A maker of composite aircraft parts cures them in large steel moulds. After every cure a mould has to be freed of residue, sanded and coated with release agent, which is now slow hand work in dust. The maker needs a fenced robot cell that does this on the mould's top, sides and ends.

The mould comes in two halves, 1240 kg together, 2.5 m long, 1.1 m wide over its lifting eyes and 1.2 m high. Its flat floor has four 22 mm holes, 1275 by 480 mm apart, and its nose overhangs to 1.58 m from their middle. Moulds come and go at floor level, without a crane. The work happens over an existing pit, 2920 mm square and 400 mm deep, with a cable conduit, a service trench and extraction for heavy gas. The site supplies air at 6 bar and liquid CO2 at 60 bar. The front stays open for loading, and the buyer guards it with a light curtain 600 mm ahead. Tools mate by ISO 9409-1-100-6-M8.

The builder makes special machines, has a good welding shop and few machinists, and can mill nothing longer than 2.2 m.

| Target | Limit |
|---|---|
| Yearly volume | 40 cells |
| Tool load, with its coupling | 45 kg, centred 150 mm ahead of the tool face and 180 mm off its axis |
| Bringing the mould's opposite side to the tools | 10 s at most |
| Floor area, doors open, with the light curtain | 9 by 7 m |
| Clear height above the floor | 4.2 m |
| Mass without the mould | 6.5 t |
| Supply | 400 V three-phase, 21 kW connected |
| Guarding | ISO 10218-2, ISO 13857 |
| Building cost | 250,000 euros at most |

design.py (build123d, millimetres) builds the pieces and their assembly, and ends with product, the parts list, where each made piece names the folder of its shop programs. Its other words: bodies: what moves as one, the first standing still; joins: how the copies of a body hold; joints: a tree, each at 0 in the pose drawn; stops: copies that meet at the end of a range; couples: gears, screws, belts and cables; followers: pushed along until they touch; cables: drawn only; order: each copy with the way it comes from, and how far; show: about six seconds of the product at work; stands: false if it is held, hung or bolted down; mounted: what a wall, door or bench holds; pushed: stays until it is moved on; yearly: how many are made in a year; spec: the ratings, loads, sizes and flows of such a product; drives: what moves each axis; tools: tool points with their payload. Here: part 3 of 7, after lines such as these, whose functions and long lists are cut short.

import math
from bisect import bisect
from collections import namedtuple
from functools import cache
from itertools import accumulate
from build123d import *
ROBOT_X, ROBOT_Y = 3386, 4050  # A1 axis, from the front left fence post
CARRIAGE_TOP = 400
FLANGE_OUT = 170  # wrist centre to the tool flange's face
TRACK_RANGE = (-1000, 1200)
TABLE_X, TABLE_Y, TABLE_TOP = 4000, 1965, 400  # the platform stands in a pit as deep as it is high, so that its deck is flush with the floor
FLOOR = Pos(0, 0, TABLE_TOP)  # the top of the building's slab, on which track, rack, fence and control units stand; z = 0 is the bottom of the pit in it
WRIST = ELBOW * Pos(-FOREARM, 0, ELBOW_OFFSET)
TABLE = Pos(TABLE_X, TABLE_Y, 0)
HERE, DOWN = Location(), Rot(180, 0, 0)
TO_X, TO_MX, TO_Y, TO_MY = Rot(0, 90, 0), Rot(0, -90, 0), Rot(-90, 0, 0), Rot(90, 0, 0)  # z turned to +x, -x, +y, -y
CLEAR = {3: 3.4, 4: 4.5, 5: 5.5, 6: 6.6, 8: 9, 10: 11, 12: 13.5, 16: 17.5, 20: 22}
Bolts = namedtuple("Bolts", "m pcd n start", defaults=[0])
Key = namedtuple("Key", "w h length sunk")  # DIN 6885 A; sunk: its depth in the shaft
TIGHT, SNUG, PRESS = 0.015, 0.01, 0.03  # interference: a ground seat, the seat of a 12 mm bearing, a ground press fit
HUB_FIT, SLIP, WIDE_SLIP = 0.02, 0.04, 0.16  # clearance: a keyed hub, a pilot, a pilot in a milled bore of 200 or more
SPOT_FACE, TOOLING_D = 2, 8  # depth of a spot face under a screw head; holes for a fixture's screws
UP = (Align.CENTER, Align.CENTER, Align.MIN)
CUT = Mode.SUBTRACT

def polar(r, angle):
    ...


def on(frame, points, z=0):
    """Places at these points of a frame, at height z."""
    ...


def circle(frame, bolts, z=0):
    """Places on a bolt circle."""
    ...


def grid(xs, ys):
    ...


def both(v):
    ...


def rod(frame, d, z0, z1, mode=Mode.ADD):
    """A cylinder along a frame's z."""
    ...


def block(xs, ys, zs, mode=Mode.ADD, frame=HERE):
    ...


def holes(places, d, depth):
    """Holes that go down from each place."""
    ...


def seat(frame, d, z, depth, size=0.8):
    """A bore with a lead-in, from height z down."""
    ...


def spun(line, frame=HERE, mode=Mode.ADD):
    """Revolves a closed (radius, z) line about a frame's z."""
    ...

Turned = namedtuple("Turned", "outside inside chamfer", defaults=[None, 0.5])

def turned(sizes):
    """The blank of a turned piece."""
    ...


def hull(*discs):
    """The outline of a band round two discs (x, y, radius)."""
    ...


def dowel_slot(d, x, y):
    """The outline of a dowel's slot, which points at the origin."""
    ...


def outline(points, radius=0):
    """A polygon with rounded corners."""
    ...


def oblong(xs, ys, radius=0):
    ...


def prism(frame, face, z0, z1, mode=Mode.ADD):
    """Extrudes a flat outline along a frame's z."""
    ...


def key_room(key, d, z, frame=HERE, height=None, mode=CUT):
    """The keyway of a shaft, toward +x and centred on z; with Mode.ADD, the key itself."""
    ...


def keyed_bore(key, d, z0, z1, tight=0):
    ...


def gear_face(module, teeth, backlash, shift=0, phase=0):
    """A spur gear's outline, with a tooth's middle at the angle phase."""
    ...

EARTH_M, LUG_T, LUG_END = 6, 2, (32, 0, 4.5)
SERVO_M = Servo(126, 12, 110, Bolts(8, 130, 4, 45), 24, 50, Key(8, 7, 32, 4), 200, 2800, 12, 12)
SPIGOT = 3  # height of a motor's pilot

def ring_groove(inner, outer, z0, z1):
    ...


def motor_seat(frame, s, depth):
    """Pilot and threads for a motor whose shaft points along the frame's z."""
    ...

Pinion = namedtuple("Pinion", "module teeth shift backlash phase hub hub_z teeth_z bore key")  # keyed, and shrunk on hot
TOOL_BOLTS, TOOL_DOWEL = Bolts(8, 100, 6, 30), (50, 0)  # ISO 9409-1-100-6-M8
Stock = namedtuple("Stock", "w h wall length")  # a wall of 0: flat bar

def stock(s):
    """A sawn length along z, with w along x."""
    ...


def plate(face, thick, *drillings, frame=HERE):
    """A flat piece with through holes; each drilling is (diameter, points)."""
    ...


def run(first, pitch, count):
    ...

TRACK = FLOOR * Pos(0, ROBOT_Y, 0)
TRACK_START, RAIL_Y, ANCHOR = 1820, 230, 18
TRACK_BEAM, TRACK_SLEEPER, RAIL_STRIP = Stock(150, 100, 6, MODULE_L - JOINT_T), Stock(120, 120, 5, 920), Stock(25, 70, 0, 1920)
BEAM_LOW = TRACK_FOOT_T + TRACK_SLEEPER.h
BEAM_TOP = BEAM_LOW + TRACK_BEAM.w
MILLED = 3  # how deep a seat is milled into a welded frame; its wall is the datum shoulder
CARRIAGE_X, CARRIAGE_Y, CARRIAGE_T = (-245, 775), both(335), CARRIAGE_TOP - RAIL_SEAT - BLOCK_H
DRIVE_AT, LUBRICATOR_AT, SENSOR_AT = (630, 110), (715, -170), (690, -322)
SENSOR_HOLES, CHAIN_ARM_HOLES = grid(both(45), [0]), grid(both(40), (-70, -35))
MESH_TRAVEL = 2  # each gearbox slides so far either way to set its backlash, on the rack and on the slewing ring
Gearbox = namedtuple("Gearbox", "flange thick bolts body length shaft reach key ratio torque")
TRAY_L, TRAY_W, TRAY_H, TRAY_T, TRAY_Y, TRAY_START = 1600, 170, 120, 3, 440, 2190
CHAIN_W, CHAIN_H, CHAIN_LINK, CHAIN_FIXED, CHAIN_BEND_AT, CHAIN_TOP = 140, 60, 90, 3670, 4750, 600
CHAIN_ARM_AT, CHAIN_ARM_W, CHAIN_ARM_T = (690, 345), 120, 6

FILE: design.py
@cache
def make_gearbox_input(length):
    """The sleeve and sun gear that take a medium motor's shaft, in the motor's frame."""
    with BuildPart() as sleeve:
        turned(Turned([(40, SPIGOT + 2, length)]))
        keyed_bore(SERVO_M.key, SERVO_M.shaft, 0, SERVO_M.reach, TIGHT)
    return sleeve.part


def make_lubricator():
    with BuildPart() as lubricator:
        turned(Turned([(16, -20, 0), (70, 0, 25), (104, 25, 120), (84, 120, 190), (40, 190, 205)], None, 2))
    return lubricator.part


# The sensor's head passes the beam at 28, over three times its range, and a target at 3. At each end of the travel its rim is still a whole range short of the target,
# and it has tripped when its middle is over the target's edge, 7 before the shock absorber is met
SENSOR_TARGET, SENSOR_GAP, TARGET_Z = Stock(30, 25, 0, 110), 3, BEAM_TOP - 27
SENSOR_HEAD, SENSOR_RANGE = 30, 8
TARGET_OUT = SENSOR_HEAD / 2 + SENSOR_RANGE
TARGET_FACE = -RAIL_Y - TRACK_BEAM.h / 2 - SENSOR_TARGET.h
SENSOR_TARGETS = [TRACK * Pos(ROBOT_X + SENSOR_AT[0] + x, TARGET_FACE + SENSOR_TARGET.h / 2, TARGET_Z) * TO_X for x in (TRACK_RANGE[0] - TARGET_OUT - SENSOR_TARGET.length, TRACK_RANGE[1] + TARGET_OUT)]


def make_overtravel_sensor():
    head = TARGET_FACE - SENSOR_GAP - SENSOR_AT[1]
    with BuildPart() as sensor:
        block(both(75), (-35, head - 4), (-125, 0))
        block(both(55), (-25, head - 8), (-165, -125))
        rod(Pos(0, 0, TARGET_Z - CARRIAGE_TOP + CARRIAGE_T) * TO_Y, SENSOR_HEAD, 0, head)
        holes(on(HERE, SENSOR_HOLES), 8, 20)
    return sensor.part


def folded(line, thick, width):
    """Sheet bent along a middle line of (x, y) corners, with an inside radius of 1.5 thicknesses."""
    with BuildLine() as middle:
        FilletPolyline(*line, radius=2 * thick)
    sides = [middle.wire().offset_2d(thick / 2, side=side, closed=False) for side in (Side.LEFT, Side.RIGHT)]
    ends = [Edge.make_line(a, min((sides[1] @ 0, sides[1] @ 1), key=lambda b: (b - a).length)) for a in (sides[0] @ 0, sides[0] @ 1)]
    prism(HERE, Face(Wire([*sides[0].edges(), *sides[1].edges(), *ends])), -width / 2, width / 2)


TRAY_LINE = [((TRAY_T - TRAY_W) / 2, TRAY_H), ((TRAY_T - TRAY_W) / 2, TRAY_T / 2), ((TRAY_W - TRAY_T) / 2, TRAY_T / 2), ((TRAY_W - TRAY_T) / 2, TRAY_H)]
CHAIN_ARM_LINE = [(-120, CHAIN_ARM_T / 2), (0, CHAIN_ARM_T / 2), (0, CHAIN_TOP - CARRIAGE_TOP - CHAIN_ARM_T / 2), (165, CHAIN_TOP - CARRIAGE_TOP - CHAIN_ARM_T / 2)]
ACROSS = Rot(0, 0, 90) * TO_MY  # x to +y, y up, z to +x
CHAIN_M, CHAIN_END_HOLES, CHAIN_ANCHOR = 6, both(25), CHAIN_FIXED - 25


def make_chain_tray():
    with BuildPart() as tray:
        folded(TRAY_LINE, TRAY_T, TRAY_L)
        holes([Pos(y, TRAY_T, CHAIN_ANCHOR - TRAY_START - TRAY_L / 2) * TO_Y for y in CHAIN_END_HOLES], CLEAR[CHAIN_M], TRAY_T)
    return tray.part


def make_chain_arm():
    with BuildPart() as arm:
        folded(CHAIN_ARM_LINE, CHAIN_ARM_T, CHAIN_ARM_W)
        holes([Pos(y, CHAIN_ARM_T, x) * TO_Y for x, y in CHAIN_ARM_HOLES], CLEAR[10], CHAIN_ARM_T)
        holes([Pos(TRAY_Y - CHAIN_ARM_AT[1] + y, CHAIN_TOP - CARRIAGE_TOP, 0) * TO_Y for y in CHAIN_END_HOLES], CHAIN_M, CHAIN_ARM_T)
    return arm.part


# The chain rolls: over the stroke its bend goes from 4250 to 5350, on the tray, and 70 of the upper run and 580 of the lower stay straight.
CHAIN_LOW, CHAIN_SIDE = BEAM_LOW + TRAY_T + CHAIN_H / 2, 10
CHAIN_R = (CHAIN_TOP + CHAIN_H / 2 - CHAIN_LOW) / 2


def chain_bars(places, width):
    with Locations(*[place * Pos(0, h) for place in places for h in both(CHAIN_H / 2 - 6)]):
        Box(34, 8, width - CHAIN_SIDE)


def make_chain_run():
    """The links that lie in the tray, as one piece"""
    width = CHAIN_W - 2 * CHAIN_SIDE - 2
    with BuildPart() as chain:
        for y in (-width / 2, width / 2 - CHAIN_SIDE):
            block((CHAIN_FIXED, CHAIN_BEND_AT), (y, y + CHAIN_SIDE), (CHAIN_LOW - CHAIN_H / 2, CHAIN_LOW + CHAIN_H / 2))
        chain_bars([Pos(x, 0, CHAIN_LOW) * TO_MY for x in run(CHAIN_FIXED + 40, CHAIN_LINK, 12)], width)
        block((CHAIN_ANCHOR - 20, CHAIN_FIXED + 15), both(width / 2 - 5), (BEAM_LOW + TRAY_T, BEAM_LOW + TRAY_T + 6))
        holes(on(HERE, grid([CHAIN_ANCHOR], CHAIN_END_HOLES), BEAM_LOW + TRAY_T + 6), CLEAR[CHAIN_M], 6)
    return chain.part


def make_chain_loop():
    """The links that travel with the carriage, as one piece"""
    moving, bend = ROBOT_X + CHAIN_ARM_AT[0], math.pi * CHAIN_R
    length = bend + CHAIN_BEND_AT - moving + 40
    place = lambda s: Pos(CHAIN_BEND_AT, CHAIN_LOW + CHAIN_R + 0.5) * Rot(0, 0, math.degrees(min(s, bend) / CHAIN_R)) * Pos(max(s - bend, 0), 0.5 - CHAIN_R)
    band = [[(place(s) * Pos(0, h)).position for s in (0, bend / 2, bend, length)] for h in both(CHAIN_H / 2)]
    rim = [e for p in band for e in (Edge.make_three_point_arc(*p[:3]), Edge.make_line(*p[2:]))] + [Edge.make_line(band[0][k], band[1][k]) for k in (0, -1)]
    with BuildPart() as chain:
        for y in (-CHAIN_W / 2, CHAIN_W / 2 - CHAIN_SIDE):
            prism(TO_MY, Face(Wire(rim)), y, y + CHAIN_SIDE)
        chain_bars([TO_MY * place(s) for s in run(220, CHAIN_LINK, 13)], CHAIN_W)
        block((moving - 40, moving + 40), both(CHAIN_W / 2 - 5), (CHAIN_TOP, CHAIN_TOP + 6))
        holes(on(HERE, grid([moving], CHAIN_END_HOLES), CHAIN_TOP + 6), CLEAR[CHAIN_M], 6)
    return chain.part


# ---------------------------------------------------------------- Platform and turntable

PLATFORM, DECK_T, DISC_R, DISC_T, TUBE = 1450, 8, 1250, 15, 80  # PLATFORM: half its side
PLATFORM_POST, PLATFORM_RAIL = Stock(TUBE, TUBE, 4, TABLE_TOP - DECK_T), Stock(TUBE, TUBE, 4, (PLATFORM - 3 * TUBE) / 2)
FLOOR_BEAM, CROSS_BEAM, PEDESTAL = Stock(TUBE, TUBE, 4, 2 * (PLATFORM - TUBE)), Stock(TUBE, TUBE, 4, PLATFORM - TUBE), Stock(TUBE, TUBE, 4, 116)
SIDES = [TABLE * Rot(0, 0, a) for a in (0, 90, 180, 270)]
EDGE = PLATFORM - TUBE / 2
PLATFORM_POSTS = [side * Pos(x, -EDGE) for side in SIDES for x in (-EDGE, -PLATFORM / 2, -TUBE / 2, TUBE / 2, PLATFORM / 2)]
BAY_STARTS = (TUBE - PLATFORM, (TUBE - PLATFORM) / 2, TUBE, (PLATFORM + TUBE) / 2)
PLATFORM_RAILS = [side * Pos(x, -EDGE, TUBE / 2) * TO_X for side in SIDES for x in BAY_STARTS] + [TABLE * Pos(x, y, TUBE / 2) * TO_X for x, y in grid(BAY_STARTS[::3], both(PLATFORM / 2))]
CORNER_BAY = BAY_STARTS[0] + PLATFORM_RAIL.length / 2  # the middle of the cross that braces each corner on the floor
PLATFORM_RAILS += [side * Pos(BAY_STARTS[0], CORNER_BAY, TUBE / 2) * TO_X for side in SIDES]
PLATFORM_TIE = Stock(TUBE, TUBE, 4, (PLATFORM_RAIL.length - TUBE) / 2)
PLATFORM_TIES = [side * Pos(CORNER_BAY, y, TUBE / 2) * TO_Y for side in SIDES for y in (BAY_STARTS[0], CORNER_BAY + TUBE / 2)]
# A joist on two legs carries the deck under each lane of the stand's castors
DECK_JOIST, JOIST_LEG = Stock(TUBE, TUBE, 4, 270), Stock(TUBE, TUBE, 4, PLATFORM_POST.length - TUBE)
JOIST_LEG_X = (1.5 * TUBE - PLATFORM, DECK_JOIST.length - TUBE / 2 - PLATFORM)
TREAD_PITCH, TREAD_SLOT, DISC_GAP = 70, (44, 8), 6
TABLE_GAUGE_D, TABLE_GAUGE_R = 16, DISC_R + DISC_GAP / 2  # a gauge pin drops between disc and deck when the table stands at zero
PEDESTAL_AT = 330  # under the slewing ring
BED_T, BED_TOOLING = 25, grid(both(450), both(450))
BED_TOP = TUBE + PEDESTAL.length + BED_T
SLEW_D, SLEW_H, SLEW_MODULE, SLEW_TEETH = (640, 760), 55, 6, 150
SLEW_THINNED = 0.1  # the teeth of ring and pinion, each: 0.2 of backlash, 0.03 modules, as slewing rings ask
SLEW_INNER_BOLTS, SLEW_OUTER_BOLTS = Bolts(16, 690, 12), Bolts(16, 820, 16, 11.25)
SLEW_SEAT = BED_TOP - MILLED
SLEW_TOP = SLEW_SEAT + 10 + SLEW_H
# Nothing is welded to the hub, so its seat stays flat; the ribs' feet are bedded on it in epoxy chocking compound
HUB_D, HUB_T, HUB_SEAT_D, HUB_TOOLING, RIB_FOOT_T = 1000, 25, 920, Bolts(TOOLING_D, 970, 8, 22.5), 10
HUB_TOP = SLEW_TOP - MILLED + HUB_T
RIB_LINES = [TABLE * Rot(0, 0, a) for a in run(0, 45, 8)]
TABLE_RIB = Stock(70, 70, 4, 900)
TABLE_GEARBOX = Gearbox(250, 16, Bolts(12, 215, 4, 45), 140, 150, 50, 84, Key(14, 9, 50, 5.5), 80, 750)
TABLE_PINION = Pinion(SLEW_MODULE, 24, 0, SLEW_THINNED, 0, 80, (20, 30), (30, 82), TABLE_GEARBOX.shaft, TABLE_GEARBOX.key)
TABLE_DRIVE_X = SLEW_MODULE * (SLEW_TEETH + TABLE_PINION.teeth) / 2
# The gearbox's pilot lies in an oblong hole, whose sides take the teeth's push; it is slid along it to set the backlash at the ring's highest tooth, and its four screws hold it with 20 kN against 6.
# Lowered out of that hole, the drive slides out to the front with its pinion, along a slot
TABLE_PILOT, TABLE_PILOT_H, DRIVE_SLOT = 180, 4, TABLE_PINION.hub + 4
ON_BED = Rot(0, 0, -90) * Pos(TABLE_DRIVE_X, 0)
TABLE_DRIVE = TABLE * Pos(0, 0, BED_TOP - BED_T) * ON_BED
TABLE_MOTOR = Pos(0, 130, -85) * TO_MY * Rot(0, 0, 90)  # on the gearbox
GUIDE_Y, GUIDE_END_X, GUIDE_TOP, GUIDE_FOOT_T = 713, 1070, 730, 10
GUIDE_POST, SIDE_GUIDE, END_GUIDE = Stock(TUBE, TUBE, 4, GUIDE_TOP - TUBE - TABLE_TOP - GUIDE_FOOT_T), Stock(TUBE, TUBE, 4, 1880), Stock(TUBE, TUBE, 8, 910)
GUIDE_SPOTS = [Pos(x, y) for x, y in grid((-900, 0, 900), both(GUIDE_Y))] + [Pos(GUIDE_END_X, y) * Rot(0, 0, 90) for y in (-415, 0, 415)]
GUIDE_FOOT_HOLES = grid(both(58), [0])
GUIDE_SCREWS = [p for spot in GUIDE_SPOTS for p in on(spot, GUIDE_FOOT_HOLES)]
# Each clamp stands with four screws on a seat that is welded to the end guide; at its 5 kN the two front ones carry 5.6 kN each
CLAMP_Y, CLAMP_M, CLAMP_HOLES, CLAMP_REACH, CLAMP_NOSE = both(400), 10, grid(both(48), both(30)), 180, 16
CLAMP_FOOT, CLAMP_SEAT = (120, 88, 10), (128, 96, 15)
CLAMP_PIVOT, CLAMP_OPEN, TUBE_CAP_T = Pos(0, 0, 66) * TO_Y, 40, 4
CLAMP_PAD, PAD_SQUEEZE = (CLAMP_NOSE, 40, 6), 1
PLATFORM_FOOT, BED_EARTH = (120, 15), (500, -300)  # side and thickness of the anchor plates inside the corners
GREASE_X, GRATING, GRATING_PITCH = 1260, (PLATFORM - TUBE, 240, 25), 40
STAND_TRAVEL = 1900  # until the stand is clear of the guides, with all its wheels off the disc


def make_platform_foot():
    side, thick = PLATFORM_FOOT
    with BuildPart() as foot:
        plate(oblong(both(side / 2), both(side / 2), 6), thick, (ANCHOR, [(0, 0)]))
    return foot.part


def make_deck_plate():
    """A quarter of the deck, slotted for grip."""
    rows = list(enumerate(run(60, TREAD_PITCH, 20)))
    with BuildSketch() as tread:
        with Locations(*[Pos(x, y) * Rot(0, 0, 45 + 90 * (i + j)) for (i, x), (j, y) in grid(rows, rows) if math.hypot(x, y) > DISC_R + 50]):
            SlotOverall(*TREAD_SLOT)
    with BuildPart() as deck:
        plate(oblong((0, PLATFORM), (0, PLATFORM)), DECK_T, (2 * (DISC_R + DISC_GAP), [(0, 0)]), (TABLE_GAUGE_D, [(TABLE_GAUGE_R, 0), (0, TABLE_GAUGE_R)]))
        extrude(tread.sketch, amount=DECK_T, mode=CUT)
    return deck.part

def pilot_hole(stock_left=0):
    return hull(*[(x, 0, TABLE_PILOT / 2 - stock_left) for x in both(MESH_TRAVEL)])


def bed_blank(stock_left=0):
    """The bed's outline, with stock in the gearbox's pilot."""
    with BuildPart() as blank:
        plate(oblong(both(540), (-650, 540), 40), BED_T, (560, [(0, 0)]))
        prism(ON_BED, pilot_hole(stock_left), 0, BED_T, CUT)
        block((0, 200), both(DRIVE_SLOT / 2), (0, BED_T), CUT, ON_BED)
    return blank.part


def make_bearing_bed():
    with BuildPart() as bed:
        add(bed_blank())
        rod(HERE, SLEW_D[1] + WIDE_SLIP, BED_T - MILLED, BED_T, CUT)
        holes(circle(HERE, SLEW_INNER_BOLTS, BED_T), SLEW_INNER_BOLTS.m, BED_T)
        holes(circle(ON_BED, TABLE_GEARBOX.bolts, BED_T), TABLE_GEARBOX.bolts.m, BED_T)
        holes(on(HERE, BED_TOOLING, BED_T), TOOLING_D, BED_T)
        holes(on(HERE, [BED_EARTH], BED_T), EARTH_M, 12)
    return bed.part


def make_grease_point():
    """A nipple in a block for welding, from which a tube leads to the slewing ring's raceway."""
    with BuildPart() as point:
        block(both(15), both(15), (0, 30))
        spun([(0, 15), (5.5, 15), (5.5, 21), (2.2, 22), (2.2, 25), (3.2, 27), (2, 30), (0, 30)], Pos(0, 0, 15) * TO_Y)
    return point.part


def make_grating():
    """A tread between the floor beams, in front of the table's drive."""
    length, width, height = GRATING
    with BuildSketch() as bars:
        Rectangle(length, width)
        with GridLocations(GRATING_PITCH, GRATING_PITCH, length // GRATING_PITCH, width // GRATING_PITCH):
            Rectangle(GRATING_PITCH - 4, GRATING_PITCH - 4, mode=CUT)
    with BuildPart() as grating:
        extrude(bars.sketch, amount=height)
    return grating.part


def make_slewing_inner_ring():
    with BuildPart() as ring:
        turned(Turned([(SLEW_D[1], 0, 22), (SLEW_D[1] + 20, 22, 42), (SLEW_D[1], 42, SLEW_H)], [(SLEW_D[0], 0, SLEW_H)], 1))  # with its balls
        holes(circle(HERE, SLEW_INNER_BOLTS, SLEW_H), CLEAR[16], SLEW_H)
    return ring.part


def make_slewing_outer_ring():
    with BuildPart() as ring:
        plate(gear_face(SLEW_MODULE, SLEW_TEETH, SLEW_THINNED), SLEW_H, (SLEW_D[1] + 0.1, [(0, 0)]))
        rod(HERE, SLEW_D[1] + 20.2, 11.95, 32.05, CUT)  # raceway
        holes(circle(HERE, SLEW_OUTER_BOLTS, SLEW_H), 16, 32)
    return ring.part


def make_table_gearbox():
    g = TABLE_GEARBOX
    with BuildPart() as case:
        turned(Turned([(g.body, -g.length, -g.thick), (g.flange, -g.thick, 0), (TABLE_PILOT - WIDE_SLIP, 0, TABLE_PILOT_H)]))
        block(both(SERVO_M.flange / 2), both(SERVO_M.flange / 2), (0, 100), frame=TABLE_MOTOR)
        motor_seat(TABLE_MOTOR, SERVO_M, 18)
        rod(TABLE_MOTOR, 40.1, 0, 110, CUT)
        rod(HERE, 60.1, -120, TABLE_PILOT_H, CUT)
        rod(HERE, 90.1, -20.05, -4.95, CUT)  # output bearing
        for place in circle(HERE, g.bolts):
            prism(place, hull(*[(x, 0, CLEAR[g.bolts.m] / 2) for x in both(MESH_TRAVEL)]), -g.thick, 0, CUT)
    return case.part


def make_table_gearbox_output():
    g = TABLE_GEARBOX
    with BuildPart() as output:
        turned(Turned([(60, -119.9, TABLE_PINION.hub_z[0]), (g.shaft, TABLE_PINION.hub_z[0], g.reach - 2)]))
        rod(HERE, 90, -20, -5)
        key_room(g.key, g.shaft, g.reach - 7 - g.key.length / 2, mode=Mode.ADD)
    return output.part


def make_table_hub():
    """Seat up; the seat's inner wall is the pilot in the outer ring's bore."""
    with BuildPart() as hub:
        plate(Face(Wire.make_circle(HUB_D / 2)), HUB_T, (SLEW_D[1] - 20, [(0, 0)]))
        ring_groove(SLEW_D[1] - WIDE_SLIP, HUB_SEAT_D, HUB_T - MILLED, HUB_T)
        holes(circle(HERE, SLEW_OUTER_BOLTS, HUB_T), CLEAR[16], HUB_T)
        holes(circle(HERE, HUB_TOOLING, HUB_T), TOOLING_D, HUB_T)
    return hub.part


def make_rib_foot():
    with BuildPart() as foot:
        plate(oblong((375, 470), both(105), 10), RIB_FOOT_T, (CLEAR[16] + 0.5, [polar(SLEW_OUTER_BOLTS.pcd / 2, a) for a in both(SLEW_OUTER_BOLTS.start)]))
    return foot.part


def make_disc_half():
    with BuildPart() as half:
        plate(Face(Wire.make_circle(DISC_R)), DISC_T, (TABLE_GAUGE_D, grid(both(TABLE_GAUGE_R), [0])))
        block(both(DISC_R), (-DISC_R, 0), (0, DISC_T), CUT)
        holes(circle(HERE, SLEW_OUTER_BOLTS, DISC_T), 44, DISC_T)
        holes([Pos(0, 0, DISC_T) * p for p in GUIDE_SCREWS], 12, DISC_T)
    return half.part


def make_guide_foot():
    with BuildPart() as foot:
        plate(oblong(both(75), both(48), 6), GUIDE_FOOT_T, (CLEAR[12], GUIDE_FOOT_HOLES))
    return foot.part


def make_tube_cap(s):
    """Shuts the end of a tube."""
    with BuildPart() as cap:
        plate(oblong(both(s.w / 2), both(s.h / 2), 2 * s.wall), TUBE_CAP_T)
    return cap.part


def make_clamp_seat():
    length, width, thick = CLAMP_SEAT
    with BuildPart() as clamp_seat:
        plate(oblong(both(length / 2), both(width / 2), 8), thick, (CLAMP_M, CLAMP_HOLES))
    return clamp_seat.part


# ---------------------------------------------------------------- Stand and mould

CASTOR_H, STAND_X, STAND_Y, STAND_DECK_T = 180, -40, 480, 10
STAND_BEAM, STAND_CROSS, SADDLE = Stock(150, 100, 4, 1860), Stock(100, 100, 4, 2 * STAND_Y - 100), Stock(150, 100, 4, 960)
STAND_TOP = TABLE_TOP + CASTOR_H + STAND_BEAM.w
STAND_CROSS_X, SADDLE_X, CASTOR_X, JACK_X = (-640, -40, 560), (-715, 560), (-720, 590), (-850, -560, 470, 740)
STAND_DECK = (975, 128)  # half its length and width
STAND_SIDE, CASTOR_D, CASTOR_TRAIL, APRON_T = STAND_Y + STAND_BEAM.h / 2, 150, 45, 8
# Four skids steer the stand between the side guides, and two bumpers stop it at the end guide, well within the 6 that the clamps' noses draw in
SKID_X, SKID_T, SKID_PLAY, GUIDE_LEVEL = (-680, 600), 20, 2, GUIDE_TOP - TUBE / 2
BUMPER = Stock(40, 40, 0, 260)
MOULD_LOW = STAND_TOP + STAND_DECK_T + SADDLE.h
MOULD_PIN, MOULD_PIN_Y = (20, 120), both(240)  # through the saddles into each half's floor
MOULD_W, MOULD_WALL, MOULD_FLANGE_T = 465, 16, 22
MOULD_SIDE = [(-1550, 2008), (490, 1445), (826, 955), (740, MOULD_LOW), (-795, MOULD_LOW), (-1393, 1863)]
MOULD_ROOM = [(-1490, 1975), (480, 1431), (806, 955), (732, MOULD_LOW + MOULD_WALL), (-786, MOULD_LOW + MOULD_WALL), (-1380, 1873)]
MOULD_FLANGE = [(-1655, 2075), (510, 1478), (868, 955), (762, MOULD_LOW + 1), (-830, MOULD_LOW + 1), (-1425, 1845), (-1660, 2030)]
MOULD_PANEL, MOULD_PANEL_DEPTH = [(-1400, 1810), (650, 1245), (900, MOULD_LOW + 55), (-835, MOULD_LOW + 55)], 8  # each side's face lies back between a border along the top and one along the foot
MOULD_RIB = (700, 12)
NOSE_RIB, MIDDLE_RIB, END_RIBS = (-1190, 1680, -62), (-175, 1400, -62), [(380, 1325, 0), (500, 1150, 0)]  # x, z and slope of the ribs behind the windows
# Windows as (from, to, across from, across to), sunk cover plates and hoist rings, on the top and on the end of each half
MOULD_FRONT = dict(top=[(150, 320, -295, -95), (590, 900, -200, -90), (620, 890, -335, -300), (960, 1050, -310, -245), (1120, 1440, -285, -125), (1700, 1980, -265, -115), (1690, 1950, -375, -345)],
                   end=[(70, 220, -340, -130), (300, 420, -330, -160), (480, 540, -300, -220)], rings=[(50, -265), (490, -215), (1530, -200)], ribs=[NOSE_RIB, MIDDLE_RIB, *END_RIBS], side=-1)
MOULD_REAR = dict(top=[(175, 375, 105, 365), (650, 920, 290, 350), (645, 955, 60, 185), (1125, 1430, 95, 365), (1745, 2000, 270, 340), (1740, 2030, 55, 160)],
                  end=[(70, 180, 130, 330), (290, 360, 90, 180), (440, 530, 80, 200)], covers=[(270, 500, 250, 390)], rings=[(50, 405), (480, 305), (1010, 390), (1520, 270), (1650, 385)],
                  ribs=[NOSE_RIB, *END_RIBS], side=1)


def mould_face(a, b):
    """The frame on the mould's face from corner a to corner b."""
    return Pos(a[0], 0, a[1]) * Rot(0, math.degrees(math.atan2(a[1] - b[1], b[0] - a[0])), 0)


def make_mould_half(top, end, rings, ribs, side, covers=()):
    top_face, end_face = mould_face(*MOULD_SIDE[:2]), mould_face(*MOULD_SIDE[1:3])
    span = lambda a, b: sorted((-side * a, -side * b))
    with BuildSketch() as room:
        add(outline(MOULD_ROOM))
        with Locations(*[Pos(x, z) * Rot(0, 0, slope) for x, z, slope in ribs]):
            Rectangle(*MOULD_RIB, mode=CUT)
    with BuildPart() as half:
        prism(TO_MY, outline(MOULD_SIDE), *span(0, MOULD_W))
        prism(TO_MY, outline(MOULD_PANEL), *span(MOULD_W - MOULD_PANEL_DEPTH, MOULD_W), CUT)
        prism(TO_MY, outline(MOULD_FLANGE), *span(0, MOULD_FLANGE_T))
        prism(TO_MY, room.sketch, *span(MOULD_FLANGE_T, MOULD_W - MOULD_WALL), CUT)
        for frame, windows in ((top_face, top), (end_face, end)):
            for u0, u1, y0, y1 in windows:
                prism(frame, oblong((u0, u1), (y0, y1), 12), -30, 0, CUT)
        for u0, u1, y0, y1 in covers:
            prism(end_face, oblong((u0, u1), (y0, y1), 12), -3, 0, CUT)
        holes(on(HERE, grid(SADDLE_X, MOULD_PIN_Y), MOULD_LOW + MOULD_WALL), MOULD_PIN[0] + 2, MOULD_WALL)
        lugs = [top_face * Pos(u, y) for u, y in rings] + [top_face * Pos(u, side * MOULD_W, -70) * Rot(-90 * side, 0, 0) for u in (320, 1810)]
        for lug in lugs:
            block(both(48), both(48), (0, 16), frame=lug)
            rod(lug * Pos(0, 0, 46) * TO_Y, 76, -11, 11)
            rod(lug * Pos(0, 0, 46) * TO_Y, 44, -11, 11, CUT)
    return half.part


def make_stand_deck():
    x, y = STAND_DECK
    with BuildPart() as deck:
        plate(outline([(50 - x, -y), (x - 50, -y), (x, 50 - y), (x, y - 50), (x - 50, y), (50 - x, y), (-x, y - 50), (-x, 50 - y)]), STAND_DECK_T, (CLEAR[16], grid(JACK_X, [-85])),
              (CLAMP_NOSE + 2, [(GUIDE_END_X - CLAMP_REACH - STAND_X, STAND_Y - CLAMP_Y[1])]))
    return deck.part


def make_saddle():
    with BuildPart() as saddle:
        stock(SADDLE)
        holes([Pos(0, SADDLE.h / 2, SADDLE.length / 2 + y) * TO_Y for y in MOULD_PIN_Y], MOULD_PIN[0], SADDLE.h)
    return saddle.part


def make_stand_skid():
    out = GUIDE_Y - TUBE / 2 - SKID_PLAY - STAND_SIDE
    with BuildPart() as skid:
        plate(outline([(-260, 0), (260, 0), (260, 15), (40, out), (-40, out), (-260, 15)]), SKID_T)
    return skid.part


def make_stand_apron():
    with BuildPart() as apron:
        plate(outline([(-545, 0), (-500, -130), (355, -130), (400, 0)]), APRON_T)
    return apron.part


CASTOR_AXLE, CASTOR_RACE = Pos(-CASTOR_TRAIL, 0, CASTOR_D / 2) * TO_Y, (CASTOR_H - 26, CASTOR_H - 18, CASTOR_H - 8)


def make_castor():
    """The plate for welding, with the kingpin."""
    with BuildPart() as castor:
        turned(Turned([(50, *CASTOR_RACE[:2]), (36, *CASTOR_RACE[1:])]))
        block(both(70), both(42), (CASTOR_RACE[2], CASTOR_H))
    return castor.part


def make_castor_fork():
    low, step, top = CASTOR_RACE
    with BuildPart() as fork:
        turned(Turned([(84, low, top)], [(50.1, low, step + 0.05), (36.1, step + 0.05, top)]))
        for y in (-34, 26):
            prism(TO_MY, outline([(-CASTOR_TRAIL - 22, 55), (22 - CASTOR_TRAIL, 55), (24, low + 4), (-40, low + 4)]), y, y + 8)
        rod(CASTOR_AXLE, 19.9, -38, 38)
    return fork.part


def make_castor_wheel():
    with BuildPart() as wheel:
        turned(Turned([(40, -25.9, -23), (CASTOR_D, -23, 23), (40, 23, 25.9)], [(20, -25.9, 25.9)], 1))
    return wheel.part


HOIST_SHANK = 28


def make_hoist_ring():
    with BuildPart() as ring:
        turned(Turned([(16, -HOIST_SHANK, 0), (64, 0, 18), (34, 18, 34)]))
        rod(Pos(0, 0, 54) * TO_Y, 56, -8, 8)
        rod(Pos(0, 0, 56) * TO_Y, 30, -8, 8, CUT)
    return ring.part


def make_toggle_clamp():
    """The foot with its two cheeks and the pivot."""
    length, width, thick = CLAMP_FOOT
    with BuildPart() as clamp:
        plate(oblong(both(length / 2), both(width / 2), 6), thick, (CLEAR[CLAMP_M], CLAMP_HOLES))
        for y in (-18.1, 12.1):
            prism(TO_MY, outline([(2 - length / 2, thick), (length / 2 - 2, thick), (14, 80), (-14, 80)]), y, y + 6)
        rod(CLAMP_PIVOT, 11.9, -20, 20)
    return clamp.part


PAD_FACE = STAND_TOP + STAND_DECK_T - GUIDE_TOP - CLAMP_SEAT[2] - PAD_SQUEEZE


def make_clamp_arm():
    """Closed past centre, with its pad on the stand's deck and its tapered nose in the deck's hole; the handle and its link are drawn with the arm"""
    nose, collar, back = CLAMP_NOSE / 2, CLAMP_PAD[1] / 2, PAD_FACE + CLAMP_PAD[2]
    with BuildPart() as arm:
        prism(TO_MY, outline([(22, 56), (120, 70), (120, 88), (-10, 86), (-200, 50), (-200, 32), (-10, 50)]), -12, 12)
        spun([(0, PAD_FACE - 11), (3, PAD_FACE - 11), (nose, PAD_FACE - 1), (nose, back), (collar, back), (collar, back + 5), (11, back + 5), (11, 40), (0, 40)], Pos(-CLAMP_REACH, 0))
        rod(CLAMP_PIVOT, 12, -12, 12, CUT)
    return arm.part


# ---------------------------------------------------------------- Tools; z runs from the changer's joint face into the tool

CHANGER_D, MASTER_L, TOOL_PLATE_L, NECK_D = 136, 55, 35, 100
NECK_BOLTS = Bolts(8, 82, 4, 45)
HELD = WRIST * TO_MX * Pos(0, 0, FLANGE_OUT + MASTER_L)  # its x points up
SANDER_NOSE, SANDER_PAD = 425, 455
CHANGER_PINS, CHANGER_DOWEL, VALVE_OUT = grid(both(56), [0]), (8, 20), 104  # two pins clock the tool plate on the master, and a dowel of the flange, in a slot, the master
# A parked tool lies with its parking plate on the nest and over two pins; the sander has the holes for them in its back
PARK_FACE, NEST_PIN, NEST_PINS, SANDER_PINS = 78, (8, 12, 12), grid([0], both(78)), grid((-70, -150), [-29])  # the pin: shank, head, and the head's height
# The CO2 has a way of its own past the changer: a valve on the master's side module, whose self-sealing coupling is opened by a nipple on the blast tool's plate
CO2_SEAT, CO2_X, CO2_T, CO2_M, CO2_PORT, CO2_PIN = Pos(0, VALVE_OUT) * TO_Y, (8, 40), 28, 4, Pos(29, VALVE_OUT + 14), (8, 9)
CO2_VALVE_HOLES, NIPPLE_HOLES = grid([14], (8, 42)), grid([14], (-7, -25))
VENT_VALVE, VENT_M, VENT_THREAD, VENT_PORT = Pos(100, -185, 25) * TO_MY, 16, 10, Pos(25, 0, 12)  # on the dosing unit's outlet


def make_changer_master():
    """The balls that lock the tool plate on its spigot are left off"""
    with BuildPart() as master:
        turned(Turned([(62.97, -MASTER_L - 5, -MASTER_L), (CHANGER_D, -MASTER_L, 0), (56, 0, 22)], None, 1))
        holes(circle(HERE, TOOL_BOLTS), CLEAR[8], MASTER_L)
        holes(circle(HERE, TOOL_BOLTS), 15, MASTER_L - 16)
        prism(HERE, dowel_slot(CHANGER_DOWEL[0], *TOOL_DOWEL), -MASTER_L, CHANGER_DOWEL[1] / 2 - MASTER_L, CUT)
        for place in on(HERE, CHANGER_PINS):
            spun([(0, 0), (5, 0), (5, 8), (2.5, 14), (0, 14)], place)
    return master.part


def side_module(z0, z1):
    """A module on the changer's +y side."""
    prism(HERE, oblong(both(32), (50, VALVE_OUT), 5), z0, z1)
    rod(HERE, CHANGER_D, z0, z1, CUT)


def make_changer_valve():
    """It takes the arm's air and signal lines, passes them on to the tool, and switches the air to the lock or the unlock side of the master's piston"""
    with BuildPart() as valve:
        side_module(5 - MASTER_L, 0)
        holes(on(CO2_SEAT, CO2_VALVE_HOLES), CO2_M, 10)
    return valve.part


def make_co2_valve():
    with BuildPart() as valve:
        plate(oblong(CO2_X, (0, MASTER_L - 5), 2), CO2_T, (CLEAR[CO2_M], CO2_VALVE_HOLES), frame=CO2_SEAT)
        seat(CO2_PORT, CO2_PIN[0], 0, CO2_PIN[1] + 1)
    return valve.part


def make_co2_nipple():
    """It has no valve, and neither has the gun, so nothing is shut in on the tool's side."""
    d, length = CO2_PIN
    with BuildPart() as nipple:
        plate(oblong(CO2_X, (3 - TOOL_PLATE_L, 0), 2), CO2_T, (CLEAR[CO2_M], NIPPLE_HOLES), frame=CO2_SEAT)
        spun([(0, 0), ((d - SLIP) / 2, 0), ((d - SLIP) / 2, 2 - length), (d / 2 - 1, -length), (0, -length)], CO2_PORT)
    return nipple.part


def make_tool_plate():
    with BuildPart() as tool_plate:
        side_module(0, TOOL_PLATE_L - 3)
        turned(Turned([(CHANGER_D, 0, TOOL_PLATE_L)], [(56, 0, TOOL_PLATE_L)], 1))
        holes(on(DOWN, CHANGER_PINS), 10 + SLIP, 16)
        holes(on(CO2_SEAT, NIPPLE_HOLES), CO2_M, 10)
        holes(circle(HERE, NECK_BOLTS, TOOL_PLATE_L), CLEAR[8], TOOL_PLATE_L)
        holes(circle(DOWN, NECK_BOLTS), 15, TOOL_PLATE_L - 16)
    return tool_plate.part


def tool_neck(length):
    rod(HERE, NECK_D, TOOL_PLATE_L, TOOL_PLATE_L + length)
    holes(circle(DOWN, NECK_BOLTS, -TOOL_PLATE_L), 8, 18)


def parking_plate(reach):
    """It reaches so far down the slope, past the plumb line of the tool's weight."""
    prism(HERE, outline([(-60, -60), (-20, -92), (20, -92), (reach, -25), (reach, 25), (20, 92), (-20, 92), (-60, 60)], 8), PARK_FACE - 8, PARK_FACE)
    holes(on(HERE, NEST_PINS, PARK_FACE), NEST_PIN[1] + 0.2, 8)
    rod(HERE, 130, 50, PARK_FACE - 8)


def make_sander():
    with BuildPart() as sander:
        prism(HERE, oblong((-235, 62), both(55), 10), 85, 380)
        prism(HERE, oblong((-70, 66), both(59), 12), 130, 384)
        prism(HERE, oblong((-225, 52), both(45)), 140, 330, CUT)
        rod(HERE, 60, 384, SANDER_NOSE)
        rod(Pos(-20, 0, 110) * TO_MY, 56, 0, 95)  # the cap of the dust filter
        holes(on(Pos(0, 0, 85 + NEST_PIN[2] + 2), SANDER_PINS), NEST_PIN[1] + 0.2, NEST_PIN[2] + 2)
        for z in (250, 310):
            rod(Pos(0, 0, z) * TO_MX, 44, 235, 290)  # air valves
        tool_neck(50)
        rod(HERE, 20.1, 350, SANDER_NOSE, CUT)
    return sander.part


def make_sander_pad():
    with BuildPart() as pad:
        turned(Turned([(20, 350.1, SANDER_NOSE + 2), (130, SANDER_NOSE + 2, SANDER_PAD)], None, 2))
    return pad.part


def make_blast_nozzle():
    """Its lance runs along x."""
    with BuildPart() as nozzle:
        tool_neck(65)
        parking_plate(155)
        spun([(0, 40), (13, 40), (13, 200), (24, 215), (24, 420), (16, 440), (0, 440)], Pos(0, 0, 50) * TO_X)
    return nozzle.part


def make_applicator():
    with BuildPart() as applicator:
        tool_neck(65)
        parking_plate(66)
        block(both(45), both(45), (100, 170))  # the cup of release agent
        spun([(0, 170), (22, 170), (10, 215), (0, 215)])
    return applicator.part


def make_blast_feeder():
    with BuildPart() as feeder:
        prism(HERE, oblong((-130, 170), both(185), 12), -30, PARK_FACE)
        prism(HERE, oblong((-120, 160), both(175)), -24, PARK_FACE - 16, CUT)
        holes(on(HERE, NEST_PINS, PARK_FACE), NEST_PIN[1] + 0.2, NEST_PIN[2] + 1)
        rod(HERE, NECK_D, PARK_FACE, 100)
        rod(Pos(0, 60, 25) * TO_MX, 60, 130, 190)
        holes([VENT_VALVE], VENT_M, VENT_THREAD)
    return feeder.part


def make_vent_valve():
    with BuildPart() as valve:
        prism(HERE, oblong(both(25), both(20), 3), 0, 45)
        rod(HERE, VENT_M, -VENT_THREAD, 0)
        rod(Pos(0, 0, 25) * TO_MX, 36, 25, 75)  # coil
        rod(HERE, 22, 45, 90)  # relief valve
        rod(Pos(0, 0, 33) * TO_X, 14, 25, 50)  # outlet of both, for the site's pipe to the open air
    return valve.part


# ---------------------------------------------------------------- Tool rack

RACK_X, RACK_LEGS, RACK_FOOT_T = 740, (3490, 4670), 15
RACK_LEG, RACK_ARM = Stock(100, 100, 4, 735), Stock(100, 100, 4, 340)
RACK_BEAM, RACK_RAIL, RACK_BAR = Stock(100, 100, 4, RACK_LEGS[1] - RACK_LEGS[0] - 100), Stock(60, 60, 3, 1510), Stock(40, 40, 3, 440)
RACK_TOP = RACK_FOOT_T + RACK_LEG.length + RACK_ARM.w
SLOPE = FLOOR * Pos(790, 0, 1240) * Rot(0, 45, 0)  # x runs down the slope
RACK_RAIL_AT, RACK_RAIL_START = (20, 390), 3450
NESTS, NEST_AT, NEST_HALF, NEST_T = (3945, 4395, 4770), 260, 115, 8
RACK_BAR_Y = [3470, 3650] + [y + dy for y in NESTS for dy in both(NEST_HALF)]
PARKED = [SLOPE * Pos(NEST_AT, y, NEST_T + PARK_FACE) * DOWN for y in NESTS]
GUSSET_T = 10
CRADLE_H, CRADLE_AXIS = 45, (3510, 59)  # the sander is laid on the first two bars, with its neck in this notch, and slid down on to two pins
CRADLE = SLOPE * Pos(RACK_BAR.length - 20 + NEST_T, CRADLE_AXIS[0]) * TO_MX
CRADLE_PINS, NEST_SLOT = [(CRADLE_AXIS[1] + y, -x) for x, y in SANDER_PINS], NECK_D + 8
PIN_PLACES = [p for y in NESTS for p in on(SLOPE * Pos(NEST_AT, y), NEST_PINS, NEST_T)] + on(CRADLE, CRADLE_PINS, NEST_T)


def make_rack_foot():
    with BuildPart() as foot:
        plate(oblong(both(125), both(125), 15), RACK_FOOT_T, (ANCHOR, grid(both(95), both(95))))
    return foot.part


def make_rack_gusset():
    with BuildPart() as gusset:
        plate(outline([(0, 0), (65, 0), (65, 15), (12, 190), (0, 190)]), GUSSET_T)
    return gusset.part


def make_rack_frame():
    """The triangle between an arm and the two rails."""
    under = -RACK_BAR.w - RACK_RAIL.w
    high, low = ((FLOOR.inverse() * SLOPE * Pos(s, 0, under)).position for s in (RACK_RAIL_AT[0] - 40, RACK_RAIL_AT[1] + 30))
    left = RACK_X - RACK_LEG.w / 2
    with BuildPart() as frame:
        plate(outline([(left, RACK_TOP), (low.X, RACK_TOP), (low.X, low.Z), (high.X, high.Z), (left, high.Z)]), GUSSET_T)
        prism(HERE, outline([(left + 50, RACK_TOP + 45), (left + 235, RACK_TOP + 45), (left + 50, RACK_TOP + 230)], 12), 0, GUSSET_T, CUT)
    return frame.part


def make_tool_nest():
    """A fork with a flared mouth."""
    r = NEST_SLOT / 2
    with BuildPart() as nest:
        plate(oblong((-70, 160), both(NEST_HALF), 10), NEST_T, (NEST_SLOT, [(0, 0)]), (NEST_PIN[0], NEST_PINS))
        prism(HERE, outline([(0, -r), (0, r), (-35, r), (-70, r + 20), (-70, -r - 20), (-35, -r)]), 0, NEST_T, CUT)
    return nest.part


def make_nest_pin():
    shank, head, height = NEST_PIN
    with BuildPart() as pin:
        r = (shank + PRESS) / 2
        spun([(0, -NEST_T), (r - 0.5, -NEST_T), (r, 1 - NEST_T), (r, 0), (head / 2, 0), (head / 2, height - 5), (head / 2 - 3, height), (0, height)])
    return pin.part


def make_sander_cradle():
    y, up = CRADLE_AXIS
    with BuildPart() as cradle:
        plate(oblong((-RACK_BAR.w, CRADLE_H), (RACK_BAR_Y[0] - y - 25, RACK_BAR_Y[1] - y + 25), 4), NEST_T, (NEST_SLOT, [(up, 0)]), (NEST_PIN[0], CRADLE_PINS))
    return cradle.part


# ---------------------------------------------------------------- Fence

BAY, BAYS_X, BAYS_Y, FENCE_H, FENCE_FOOT_T, FENCE_CAP_T = 1100, 6, 5, 2920, 10, 4
FENCE_POST = Stock(100, 100, 6, FENCE_H - FENCE_FOOT_T - FENCE_CAP_T)
PANEL_LOW, FRAME, DOOR_GAP = 150, 50, 10
STILE = Stock(FRAME, FRAME, 2, 2740)
PANEL_RAIL, MID_RAIL = Stock(FRAME, FRAME, 2, BAY - FENCE_POST.w - 2 * FRAME), Stock(100, FRAME, 2, BAY - FENCE_POST.w - 2 * FRAME)
DOOR_RAIL, DOOR_MID_RAIL = (s._replace(length=s.length - 2 * DOOR_GAP) for s in (PANEL_RAIL, MID_RAIL))
FIELD_H, MESH_ACROSS, MESH_UP, MESH_STRAND, MESH_T, MESH_Y, MESH_LIP = (STILE.length - 2 * FRAME - MID_RAIL.w) / 2, 7, 10, 5, 3, 14, 22
FENCE_M, PANEL_SCREW_OUT = 6, 385  # the screws' height from the middle of their field
PANEL_SCREW_Z = [PANEL_LOW + STILE.length / 2 + z for z in both((FIELD_H + MID_RAIL.w) / 2 + PANEL_SCREW_OUT)]
# An arm passes the mesh, so a clear pane shuts each field (ISO 13857). It lies outside, within the frame, where a push presses it on to the mesh
PANE_T, PANE_GAP, PANE_HOLE, FIXED_RIVET = 2, 3, 9, 1  # one rivet of the middle row locates it in a close hole; the gap and the other holes leave it room to grow
RIVET_D, RIVET_HOLE, RIVET_HEAD, RIVET_HEAD_H, RIVET_BULB = 4.8, 5, 16, 1.8, 7
MESH_TAB, RIVET_IN, RIVET_ROWS = (32, 24), 22, (-4, 0, 4)  # the rivets stand so far in from the stiles, and so many diamonds from the middle of their field
# A bar under each panel and the door splits the gap there in two, each too low for a leg to reach the zone (ISO 13857); the lines to the control units pass over it
TOE_BAR, TOE_LEG, TOE_T = (70, 90), (15, PANEL_LOW + 25), 10  # heights of the bar; width and top of the legs, which are welded to the stiles' outer faces
# The zone that carriage, arm and tool keep to, stopping distance included (ISO 10218-2): so far inside the posts' middles, and further near the floor, where an arm passes under the panels
ZONE_IN, ZONE_LOW_IN, ZONE_LOW_H, ZONE_H = 500, 900, 900, 3800
# Each bay's frame stands at a post, with x toward the next post and y out of the cell.
BAYS = [FLOOR * Pos(0, BAY * k) * Rot(0, 0, 90) for k in range(BAYS_Y)] + [FLOOR * Pos(BAY * k, BAY * BAYS_Y) for k in range(BAYS_X)] + [
    FLOOR * Pos(BAY * BAYS_X, BAY * (BAYS_Y - k)) * Rot(0, 0, -90) for k in range(BAYS_Y)]
DOOR_BAY = BAYS_Y + BAYS_X + 2
DOOR, PANELS = BAYS[DOOR_BAY], BAYS[:DOOR_BAY] + BAYS[DOOR_BAY + 1:]
POSTS = BAYS + [BAYS[-1] * Pos(BAY, 0)]
DOOR_FRAME = DOOR * Pos(0, 25)  # flush with the posts' outer faces
HINGE_D, HINGE_L, HINGE_Z = 20, 60, (240, 1110, 1900, 2770)
HINGES = [DOOR * Pos(FENCE_POST.w / 2 + DOOR_GAP / 2, FENCE_POST.w / 2 + HINGE_D / 2 + 2, z) for z in HINGE_Z]
LATCH = DOOR * Pos(BAY - FENCE_POST.w / 2, FENCE_POST.w / 2, 1450) * TO_Y


def stiles(bay, gap=0):
    x = (FENCE_POST.w + FRAME) / 2 + gap
    return [bay * Pos(x, 0, PANEL_LOW), bay * Pos(BAY - x, 0, PANEL_LOW) * Rot(0, 0, 180)]


def rails(bay, heights, gap=0):
    return [bay * Pos(FENCE_POST.w / 2 + FRAME + gap, 0, PANEL_LOW + z) * TO_X for z in heights]


def fields(bay):
    return [bay * Pos(BAY / 2, MESH_Y, PANEL_LOW + STILE.length / 2 + z) * TO_Y for z in both((FIELD_H + MID_RAIL.w) / 2)]


def toe(bay):
    return bay * Pos(BAY / 2, FRAME / 2 + TOE_T) * TO_MY


def rivet_points(width):
    return grid(both(width / 2 - RIVET_IN), [row * (FIELD_H - 2 * MESH_STRAND) / MESH_UP for row in RIVET_ROWS])


RAIL_HEIGHTS, MID_HEIGHT = (FRAME / 2, STILE.length - FRAME / 2), [STILE.length / 2]
PANES, DOOR_PANES = ([field * Pos(0, 0, MESH_T) for bay in bays for field in fields(bay)] for bays in (PANELS, [DOOR_FRAME]))
PANE_RIVETS = [p for panes, rail in ((PANES, PANEL_RAIL), (DOOR_PANES, DOOR_RAIL)) for pane in panes for p in on(pane, rivet_points(rail.length), PANE_T)]


def make_fence_post():
    """Tapped on all four faces, so that it serves at corners too."""
    with BuildPart() as post:
        stock(FENCE_POST)
        holes([Pos(0, 0, z - FENCE_FOOT_T) * Rot(0, 0, a) * TO_X * Pos(0, 0, FENCE_POST.w / 2) for z in PANEL_SCREW_Z for a in (0, 90, 180, 270)], FENCE_M, FENCE_POST.wall)
    return post.part


def make_post_foot():
    with BuildPart() as foot:
        plate(oblong(both(56), both(140), 8), FENCE_FOOT_T, (ANCHOR, grid([0], both(105))))
    return foot.part


def make_post_cap():
    with BuildPart() as cap:
        plate(oblong(both(FENCE_POST.w / 2), both(FENCE_POST.w / 2), 2 * FENCE_POST.wall), FENCE_CAP_T)
    return cap.part


def make_stile():
    with BuildPart() as stile:
        stock(STILE)
        for way, d in ((TO_MX, CLEAR[FENCE_M]), (TO_X, 16)):  # the screw's head goes through the inner wall
            holes([Pos(0, 0, z - PANEL_LOW) * way * Pos(0, 0, FRAME / 2) for z in PANEL_SCREW_Z], d, STILE.wall)
    return stile.part


def make_mesh(width):
    """Diamond mesh in an angle frame, cut to its field; the frame has tabs for the pane's rivets"""
    across, up = (width - 2 * MESH_STRAND) / MESH_ACROSS / 2, (FIELD_H - 2 * MESH_STRAND) / MESH_UP / 2
    a, b, openings = across - 0.7 * MESH_STRAND, up - 0.7 * MESH_STRAND, []
    for i, j in grid(range(-MESH_ACROSS, MESH_ACROSS + 1), range(-MESH_UP, MESH_UP + 1)):
        corners = [(di, dj) for di, dj in ((1, 0), (0, 1), (-1, 0), (0, -1)) if abs(i + di) <= MESH_ACROSS and abs(j + dj) <= MESH_UP]
        if (i + j) % 2 == 0:
            openings.append(Wire.make_polygon([(i * across + di * a, j * up + dj * b) for di, dj in corners]))
    field = oblong(both(width / 2), both(FIELD_H / 2))
    with BuildPart() as mesh:
        prism(HERE, Face(field.outer_wire(), openings), 0, MESH_T)
        prism(HERE, Face(field.outer_wire(), [oblong(both(width / 2 - 1.5), both(FIELD_H / 2 - 1.5)).outer_wire()]), -MESH_LIP, 0)
        holes([Pos(x, y, -MESH_Y) * way for x, way in zip(both(width / 2), (TO_MX, TO_X)) for y in both(PANEL_SCREW_OUT)], 18, 2)  # the way to the panel's screws
        with Locations(*[(math.copysign((width - MESH_TAB[0]) / 2, x), y) for x, y in rivet_points(width)]):
            Box(*MESH_TAB, MESH_T, align=UP)
        holes(on(HERE, rivet_points(width), MESH_T), RIVET_HOLE, MESH_T)
    return mesh.part


def make_toe_guard(width):
    """The bar with a leg at each end."""
    x, (low, high), (leg, top) = width / 2, TOE_BAR, TOE_LEG
    with BuildPart() as guard:
        plate(outline([(-x, low), (x, low), (x, top), (x - leg, top), (x - leg, high), (leg - x, high), (leg - x, top), (-x, top)]), TOE_T)
    return guard.part


def make_pane(width):
    sliding = rivet_points(width)
    fixed = sliding.pop(FIXED_RIVET)
    with BuildPart() as pane:
        plate(oblong(both(width / 2 - PANE_GAP), both(FIELD_H / 2 - PANE_GAP), 5), PANE_T, (RIVET_HOLE, [fixed]), (PANE_HOLE, sliding))
    return pane.part


def make_pane_rivet():
    """A blind rivet as set, with the rest of its mandrel in it"""
    r, head, bulb, back = RIVET_D / 2, RIVET_HEAD / 2, RIVET_BULB / 2, -PANE_T - MESH_T
    with BuildPart() as rivet:
        spun([(0, back - RIVET_D), (r, back - RIVET_D), (bulb, back - r), (bulb, back), (r, back), (r, 0), (head, 0), (head, RIVET_HEAD_H / 2), (r, RIVET_HEAD_H), (0, RIVET_HEAD_H)])
    return rivet.part


def hinge_leaf(way, z0, z1):
    rod(HERE, HINGE_D, z0, z1)
    block((way * 6, way * 40), (-HINGE_D / 2 - 2, -HINGE_D / 2 + 4), (z0, z1))


def make_hinge_pin_half():
    with BuildPart() as half:
        hinge_leaf(-1, -HINGE_L, 0)
        rod(HERE, 11.9, 0, 40)
    return half.part


def make_hinge_socket_half():
    with BuildPart() as half:
        hinge_leaf(1, 0, HINGE_L)
        rod(HERE, 12, 0, 42, CUT)
    return half.part


SWITCH_HOLES, HANDLE_HOLES = grid([50], both(50)), grid([-DOOR_GAP - FRAME / 2], both(30))
SWITCH_FACE, HANDLE_M = 55, 5
# The door opens outward. Inside it has a handle, and a knob on its post that frees the lock
INSIDE_HANDLE, INSIDE_HOLES = LATCH * Pos(-DOOR_GAP - FRAME / 2, 0, -FRAME) * DOWN, grid([0], both(60))
ESCAPE, ESCAPE_M, ESCAPE_THREAD = LATCH * Pos(FENCE_POST.w / 2, 0) * DOWN, 12, 12
# An emergency stop on the left face of three posts: inside the door, and on each side of the open front
SWITCH_POST, FRONT_POSTS = DOOR_BAY + 1, (0, len(POSTS) - 1)
STATION, STATION_HOLES, STATION_M, STATION_H = Pos(-FENCE_POST.w / 2, 0, 1200) * TO_MX, grid(both(46), [0]), 5, 36
STATIONS = [Pos(POSTS[k].position) * STATION for k in (SWITCH_POST, *FRONT_POSTS)]


def make_door_switch():
    with BuildPart() as switch:
        plate(oblong((15, 85), both(70), 6), 8, (CLEAR[FENCE_M], SWITCH_HOLES))
        block((15, 85), both(36), (8, SWITCH_FACE))
        holes([LATCH.inverse() * ESCAPE], ESCAPE_M, ESCAPE_THREAD + 3)
    return switch.part


def make_door_handle():
    """Its tongue shuts against the switch's locking magnet."""
    with BuildPart() as handle:
        plate(oblong((-DOOR_GAP - FRAME + 4, -DOOR_GAP - 4), both(45), 6), 8, (CLEAR[HANDLE_M], HANDLE_HOLES))
        block((-52, -18), both(16), (8, 60))
        block((-220, -18), both(14), (42, 66))
        block((-52, 75), both(16), (SWITCH_FACE, 66))
    return handle.part


def make_inside_handle():
    with BuildPart() as handle:
        plate(oblong(both(10), both(70), 6), 6, (CLEAR[HANDLE_M], INSIDE_HOLES))
        prism(TO_X, oblong((-50, -1), both(52), 10), -7, 7)
        prism(TO_X, oblong((-38, -6), both(42), 5), -7, 7, CUT)
    return handle.part


def make_escape_release():
    """Pushed, its plunger breaks the supply of the locking magnet inside the switch, and opens both of the switch's channels."""
    face = FENCE_POST.w
    with BuildPart() as release:
        turned(Turned([(ESCAPE_M, -ESCAPE_THREAD, face), (24, face, face + 18), (40, face + 18, face + 30)], None, 1))
    return release.part


def make_stop_station():
    with BuildPart() as station:
        plate(oblong(both(55), both(20), 8), 8, (CLEAR[STATION_M], STATION_HOLES))
        prism(HERE, oblong(both(36), both(20), 6), 8, STATION_H)
    return station.part

def make_station_button():
    with BuildPart() as button:
        turned(Turned([(22, STATION_H, STATION_H + 10), (32, STATION_H + 10, STATION_H + 20)], None, 1))
    return button.part


def make_front_post():
    with BuildPart() as post:
        add(make_fence_post())
        holes(on(Pos(0, 0, -FENCE_FOOT_T) * STATION, STATION_HOLES), STATION_M, FENCE_POST.wall)
    return post.part


def make_switch_post():
    own = (POSTS[SWITCH_POST] * Pos(0, 0, FENCE_FOOT_T)).inverse()
    with BuildPart() as post:
        add(make_fence_post())
        holes(on(own * LATCH, SWITCH_HOLES), FENCE_M, FENCE_POST.wall)
        holes(on(own * STATIONS[0], STATION_HOLES), STATION_M, FENCE_POST.wall)
        rod(own * ESCAPE, CLEAR[ESCAPE_M], 0, FENCE_POST.w, CUT)
    return post.part


DOOR_STILE = STILE._replace(wall=5)


def make_handle_stile():
    with BuildPart() as stile:
        stock(DOOR_STILE)
        holes([stiles(DOOR_FRAME, DOOR_GAP)[1].inverse() * p for p in on(LATCH, HANDLE_HOLES) + on(INSIDE_HANDLE, INSIDE_HOLES)], HANDLE_M, DOOR_STILE.wall)
    return stile.part


# ---------------------------------------------------------------- Control units; their doors face +x

CONTROLLER, CONTROLLER_SIZE, DOOR_T = FLOOR * Pos(6720, 200), (558, 792, 960), 20
CONSOLE, CONSOLE_W, CONSOLE_BLEND = FLOOR * Pos(6665, 1270), 670, 140
CONSOLE_SIDE = [(0, 0), (425, 0), (425, 755), (605, 755), (605, 850), (295, 882), (295, 1440), (0, 1440)]
TOWER, TOWER_D, TOWER_STEP = Pos(130, 290, CONSOLE_SIDE[-1][1]), 60, 90
CABINET, CABINET_SIZE, PLINTH = FLOOR * Pos(6870, 4100), (430, 1300, 1800), 100
SHEET = 4  # walls with their frames and linings
# Fittings, each with z out of its wall, and the cut-outs that they are clamped in
MAIN_SWITCH, DOOR_LOCKS = Pos(CONTROLLER_SIZE[0], 220, 850) * TO_X, [Pos(CONTROLLER_SIZE[0], 80, z) * TO_X for z in (520, 600)]
SCREEN, STOP_BUTTON, RESET_BUTTON = (Pos(CONSOLE_SIDE[-2][0], y, z) * TO_X for y, z in ((CONSOLE_W / 2, 1230), (CONSOLE_W - 60, 1040), (CONSOLE_W - 60, 1120)))
FAN_VENT, FILTER_VENT = (Pos(210, 0, z) * TO_MY for z in (1590, 290))
CABINET_HANDLES = [Pos(CABINET_SIZE[0], CABINET_SIZE[1] / 2 + y, 1010) * TO_X for y in both(80)]
